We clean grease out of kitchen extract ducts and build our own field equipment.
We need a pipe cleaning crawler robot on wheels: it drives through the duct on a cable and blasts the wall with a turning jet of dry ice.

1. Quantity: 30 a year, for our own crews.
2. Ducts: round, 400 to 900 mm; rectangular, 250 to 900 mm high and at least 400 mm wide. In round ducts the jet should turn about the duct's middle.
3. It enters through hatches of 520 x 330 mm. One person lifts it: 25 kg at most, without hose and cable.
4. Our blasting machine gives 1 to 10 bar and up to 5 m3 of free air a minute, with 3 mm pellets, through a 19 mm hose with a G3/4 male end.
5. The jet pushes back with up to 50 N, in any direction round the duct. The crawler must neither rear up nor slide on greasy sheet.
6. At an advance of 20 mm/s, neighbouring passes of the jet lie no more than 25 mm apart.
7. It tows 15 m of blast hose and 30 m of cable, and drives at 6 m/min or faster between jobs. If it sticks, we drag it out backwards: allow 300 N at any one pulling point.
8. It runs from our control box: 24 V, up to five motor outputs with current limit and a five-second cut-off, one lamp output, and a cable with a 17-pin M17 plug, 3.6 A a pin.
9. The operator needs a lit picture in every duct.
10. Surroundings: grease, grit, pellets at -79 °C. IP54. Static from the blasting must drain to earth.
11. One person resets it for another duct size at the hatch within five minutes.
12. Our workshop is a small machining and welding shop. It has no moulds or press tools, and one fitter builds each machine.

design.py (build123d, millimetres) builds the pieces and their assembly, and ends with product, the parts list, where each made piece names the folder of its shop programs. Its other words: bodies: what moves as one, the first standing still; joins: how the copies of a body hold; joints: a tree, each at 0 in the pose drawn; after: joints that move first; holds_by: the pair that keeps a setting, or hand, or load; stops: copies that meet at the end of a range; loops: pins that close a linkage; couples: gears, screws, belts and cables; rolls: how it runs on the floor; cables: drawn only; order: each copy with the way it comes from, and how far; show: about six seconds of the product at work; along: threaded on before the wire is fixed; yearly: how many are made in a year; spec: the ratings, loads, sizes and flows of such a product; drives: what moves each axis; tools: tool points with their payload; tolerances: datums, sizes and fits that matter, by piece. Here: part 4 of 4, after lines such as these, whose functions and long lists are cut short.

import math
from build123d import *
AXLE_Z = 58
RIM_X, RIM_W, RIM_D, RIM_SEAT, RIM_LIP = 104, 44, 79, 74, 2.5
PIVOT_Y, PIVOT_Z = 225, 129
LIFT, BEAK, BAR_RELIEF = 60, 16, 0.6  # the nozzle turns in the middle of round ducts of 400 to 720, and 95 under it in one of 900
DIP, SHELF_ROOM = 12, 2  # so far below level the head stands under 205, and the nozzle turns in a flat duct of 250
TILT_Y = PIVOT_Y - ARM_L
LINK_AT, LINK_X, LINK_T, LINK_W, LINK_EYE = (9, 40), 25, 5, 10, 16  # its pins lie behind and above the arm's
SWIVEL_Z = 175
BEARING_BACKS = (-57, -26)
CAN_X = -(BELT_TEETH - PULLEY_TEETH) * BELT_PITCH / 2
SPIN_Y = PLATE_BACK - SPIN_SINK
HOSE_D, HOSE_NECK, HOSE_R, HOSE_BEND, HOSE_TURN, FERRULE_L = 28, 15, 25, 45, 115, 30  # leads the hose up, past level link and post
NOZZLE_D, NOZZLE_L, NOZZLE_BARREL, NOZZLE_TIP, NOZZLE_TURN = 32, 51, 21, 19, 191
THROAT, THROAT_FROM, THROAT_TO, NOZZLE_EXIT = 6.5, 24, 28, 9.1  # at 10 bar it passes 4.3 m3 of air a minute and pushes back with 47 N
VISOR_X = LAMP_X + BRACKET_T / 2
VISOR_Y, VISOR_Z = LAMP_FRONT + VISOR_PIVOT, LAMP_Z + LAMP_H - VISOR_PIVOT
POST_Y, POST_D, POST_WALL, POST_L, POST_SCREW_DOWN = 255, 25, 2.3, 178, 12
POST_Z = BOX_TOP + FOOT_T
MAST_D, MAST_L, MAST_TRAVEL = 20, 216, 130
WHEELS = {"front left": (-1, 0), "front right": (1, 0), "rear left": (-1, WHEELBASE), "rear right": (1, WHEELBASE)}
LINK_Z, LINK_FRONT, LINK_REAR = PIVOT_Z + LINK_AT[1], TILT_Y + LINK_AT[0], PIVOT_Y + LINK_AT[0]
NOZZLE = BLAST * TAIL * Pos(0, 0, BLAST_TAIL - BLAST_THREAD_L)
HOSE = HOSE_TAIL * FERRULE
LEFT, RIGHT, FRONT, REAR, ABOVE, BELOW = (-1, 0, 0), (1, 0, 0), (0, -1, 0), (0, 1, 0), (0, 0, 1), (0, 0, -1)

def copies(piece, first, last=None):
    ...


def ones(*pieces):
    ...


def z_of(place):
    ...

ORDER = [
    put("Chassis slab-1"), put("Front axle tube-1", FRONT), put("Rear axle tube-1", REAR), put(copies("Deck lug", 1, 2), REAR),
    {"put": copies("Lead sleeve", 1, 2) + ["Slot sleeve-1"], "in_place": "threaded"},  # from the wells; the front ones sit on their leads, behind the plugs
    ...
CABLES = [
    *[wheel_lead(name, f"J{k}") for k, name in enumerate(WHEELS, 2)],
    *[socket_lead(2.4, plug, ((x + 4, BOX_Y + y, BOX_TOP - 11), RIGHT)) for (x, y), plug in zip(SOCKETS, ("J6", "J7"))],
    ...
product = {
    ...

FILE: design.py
    "joins": [
        ["Front axle tube-1", "Chassis slab-1", "weld"], ["Rear axle tube-1", "Chassis slab-1", "weld"],  # TIG seams, tight all round the slab's ends
        ["Post tube-1", "Post foot-1", "weld"], ["Post boss-1", "Post tube-1", "weld"],
        *[[lug, "Rear axle tube-1", "weld"] for lug in copies("Deck lug", 1, 2)],
        *[[f"{a}-{k}", f"{b}-{k}", how] for k in range(1, 5) for a, b, how in
          (("Wheel bearing outer ring", "End cap", "press"), ("Wheel seal", "End cap", "press"), ("Wheel bearing inner ring", "Hub", "press"), ("Tyre", "Rim", "glue"),
           ("Motor plug", "Wheel motor", "press"))],
        *[[sleeve, "Chassis slab-1", "glue"] for sleeve in copies("Lead sleeve", 1, 2) + ["Slot sleeve-1"]],
        ["Riser bush-1", "Rear axle tube-1", "glue"], ["Riser bush-1", "Deck-1", "glue"],  # polyurethane sealant
        ["Lamp window-1", "Lamp housing-1", "glue"], ["Camera module-1", "Camera housing-1", "glue"],  # silicone sealant
        ["Pivot pin-1", "Arm base-1", "glue"],  # retaining compound
        *[[dowel, piece, "press"] for dowel in copies("Base dowel", 1, 2) for piece in ones("Electrical box", "Arm base")],  # sealed with retaining compound; foot and seat are masked from the powder
        ["Box gasket-1", "Electrical box-1", "glue"], ["Bottom gasket-1", "Bottom cover-1", "glue"],  # contact adhesive, which keeps them in their rebates
        *[[disc, "Head lug-1", "glue"] for disc in copies("Friction disc", 1, 2)],
        ["Pivot bush-1", "Arm bar-1", "press"], ["Pivot bush-2", "Arm bar-2", "press"],
        ["Tilt lever knob-1", "Tilt lever-1", "press"], ["Clamp stud-1", "Arm bar-2", "press"], ["Clamp stud-2", "Arm bar-1", "press"],  # the studs are knurled
        *[[ring, "Spindle-1", "press"] for ring in copies("Spindle bearing inner ring", 1, 2)],
        ["Seal sleeve-1", "Spindle-1", "press"], ["Pulley stub-1", "Pulley carrier-1", "press"], ["Pulley bearing outer ring-1", "Motor pulley-1", "press"],
    ],
    "joints": [
        *[{"name": name, "type": "hinge", "on": "chassis", "moves": f"{name} wheel", "at": [side * RIM_X, y, AXLE_Z], "axis": [1, 0, 0]} for name, (side, y) in WHEELS.items()],
        {"name": "mast", "type": "slide", "on": "chassis", "moves": "mast", "at": [0, POST_Y, POST_Z + POST_L], "axis": [0, 0, 1], "range": [0, MAST_TRAVEL],
         "holds_by": ["Thumb screw-1", "Mast-1"]},
        # The jet's 50 N rear the robot with 19 N m, or 16 with the arm up; its weight holds it down with 28 and 23, which leaves 190 N
        # and more for the pull at the shackles. Sideways, with the arm up, it is 17.5 against 25 N m.
        # A round duct cradles the wheels. On a flat floor they need a friction of 0.54 to 0.66 at 10 bar, 0.40 at 8 bar and 0.28 at 6 bar, reckoned for 20 kg, and about a tenth less at 22.5:
        # in greasy or frosted flat ducts, and on a rise with the arm up, the blasting machine is set to 6 bar at most.
        # The level link carries the head's 13 N m, with 470 N at most; the tilt clamp takes out its play.
        {"name": "lift", "type": "hinge", "on": "chassis", "moves": "arm", "at": [0, PIVOT_Y, PIVOT_Z], "axis": [-1, 0, 0], "range": [-DIP, LIFT],
         "after": {"mast": MAST_TRAVEL}, "holds_by": ["Arm bar-1", "Arm base-1"]},
        {"name": "tilt", "type": "hinge", "on": "arm", "moves": "head", "at": [0, TILT_Y, PIVOT_Z], "axis": [-1, 0, 0], "range": [-LIFT, DIP],
         "after": {"mast": MAST_TRAVEL}, "holds_by": ["Arm bar-2", "Friction disc-2"]},
        {"name": "link", "type": "hinge", "on": "chassis", "moves": "link", "at": [LINK_X, LINK_REAR, LINK_Z], "axis": [-1, 0, 0], "range": [-DIP, LIFT],
         "after": {"mast": MAST_TRAVEL}},
        {"name": "spin", "type": "hinge", "on": "head", "moves": "nozzle", "at": [0, BEARING_BACKS[0], SWIVEL_Z], "axis": [0, 1, 0]},
        {"name": "spin motor", "type": "hinge", "on": "head", "moves": "spin rotor", "at": [CAN_X, SPIN_Y, SWIVEL_Z], "axis": [0, 1, 0]},
        {"name": "visor", "type": "hinge", "on": "head", "moves": "visor", "at": [VISOR_X, VISOR_Y, VISOR_Z], "axis": [-1, 0, 0], "range": [0, 90],
         "holds_by": ["Visor wave washer-1", "Visor-1"]},
    ],
    "stops": [
        *[{"joint": "lift", "at": at, "between": ["Clamp stud-1", "Arm base-1"]} for at in (-DIP, LIFT)],
        *[{"joint": "tilt", "at": at, "between": ["Head shelf-1", "Arm bar-1"]} for at in (-LIFT, DIP)],
        *[{"joint": "visor", "at": at, "between": ["Visor-1", "Lamp housing-1"]} for at in (0, 90)],
        {"joint": "mast", "at": 0, "between": ["Mast-1", "Post foot-1"]}, {"joint": "mast", "at": MAST_TRAVEL, "between": ["Mast-1", "Thumb screw-1"]},
    ],
    "loops": [{"between": ["link", "head"], "at": [LINK_X, LINK_FRONT, LINK_Z], "axis": [1, 0, 0]}],
    "couples": [{"follows": "spin motor", "drive": "spin", "between": ["Motor pulley-1", "Spindle pulley-1"], "belt": "Timing belt-1"}],
    "drives": [
        # The wheels pull 69 N steadily, as 15 m of hose ask; on greasy sheet the tyres slip at 68 to 90 N. Bends and skid turns take up to 1.8 N m a wheel
        *[{"joint": name, "by": [f"Wheel motor-{k}", f"Wheel motor shaft-{k}"], "rated": 1, "peak": 2.5, "speed": 120} for k, name in enumerate(WHEELS, 1)],
        {"joint": "spin", "by": ["Spin motor-1", "Spin motor shaft-1"], "rated": 3, "peak": 8, "speed": 360},
    ],
    "rolls": {"along": [0, -1, 0], "wheels": [[name, f"Tyre-{k}"] for k, name in enumerate(WHEELS, 1)]},
    "tools": [{"on": "Nozzle-1", "at": list((NOZZLE * Pos(0, 0, NOZZLE_L)).position), "payload_kg": 0}],
    "tolerances": {"together": [["Electrical box", "Arm base"]]},
    "cables": CABLES,
    "order": ORDER,
    "show": [
        {"move": {"visor": 90, "mast": 100}, "seconds": 0.8},
        {"move": {"lift": 32}, "seconds": 1.2},
        {"light": True, "seconds": 0.3},
        {"move": {"roll": 250, "spin": 1080}, "seconds": 3, "steady": True},
        {"move": {"lift": 0}, "seconds": 1},
    ],
    "spec": {
        "grams": 22500, "size": [450, 300, None], "volts": 24, "ip": 54,
        "mates": [["Inlet union-1", "G3/4"]],
        "flows": [{"of": "air", "bar": 10, "in": list((HOSE * Pos(0, 0, FERRULE_L - 3)).position), "out": list((NOZZLE * Pos(0, 0, NOZZLE_L - 2)).position), "bore": THROAT - 1}],
        "loads": [{"on": "Nozzle-1", "newtons": 50, "way": [-v for v in z_of(NOZZLE)]}, {"on": "Deck lug-1", "newtons": 300, "way": list(REAR)}, {"in": "Inlet union-1", "bar": 10}],
    },
}
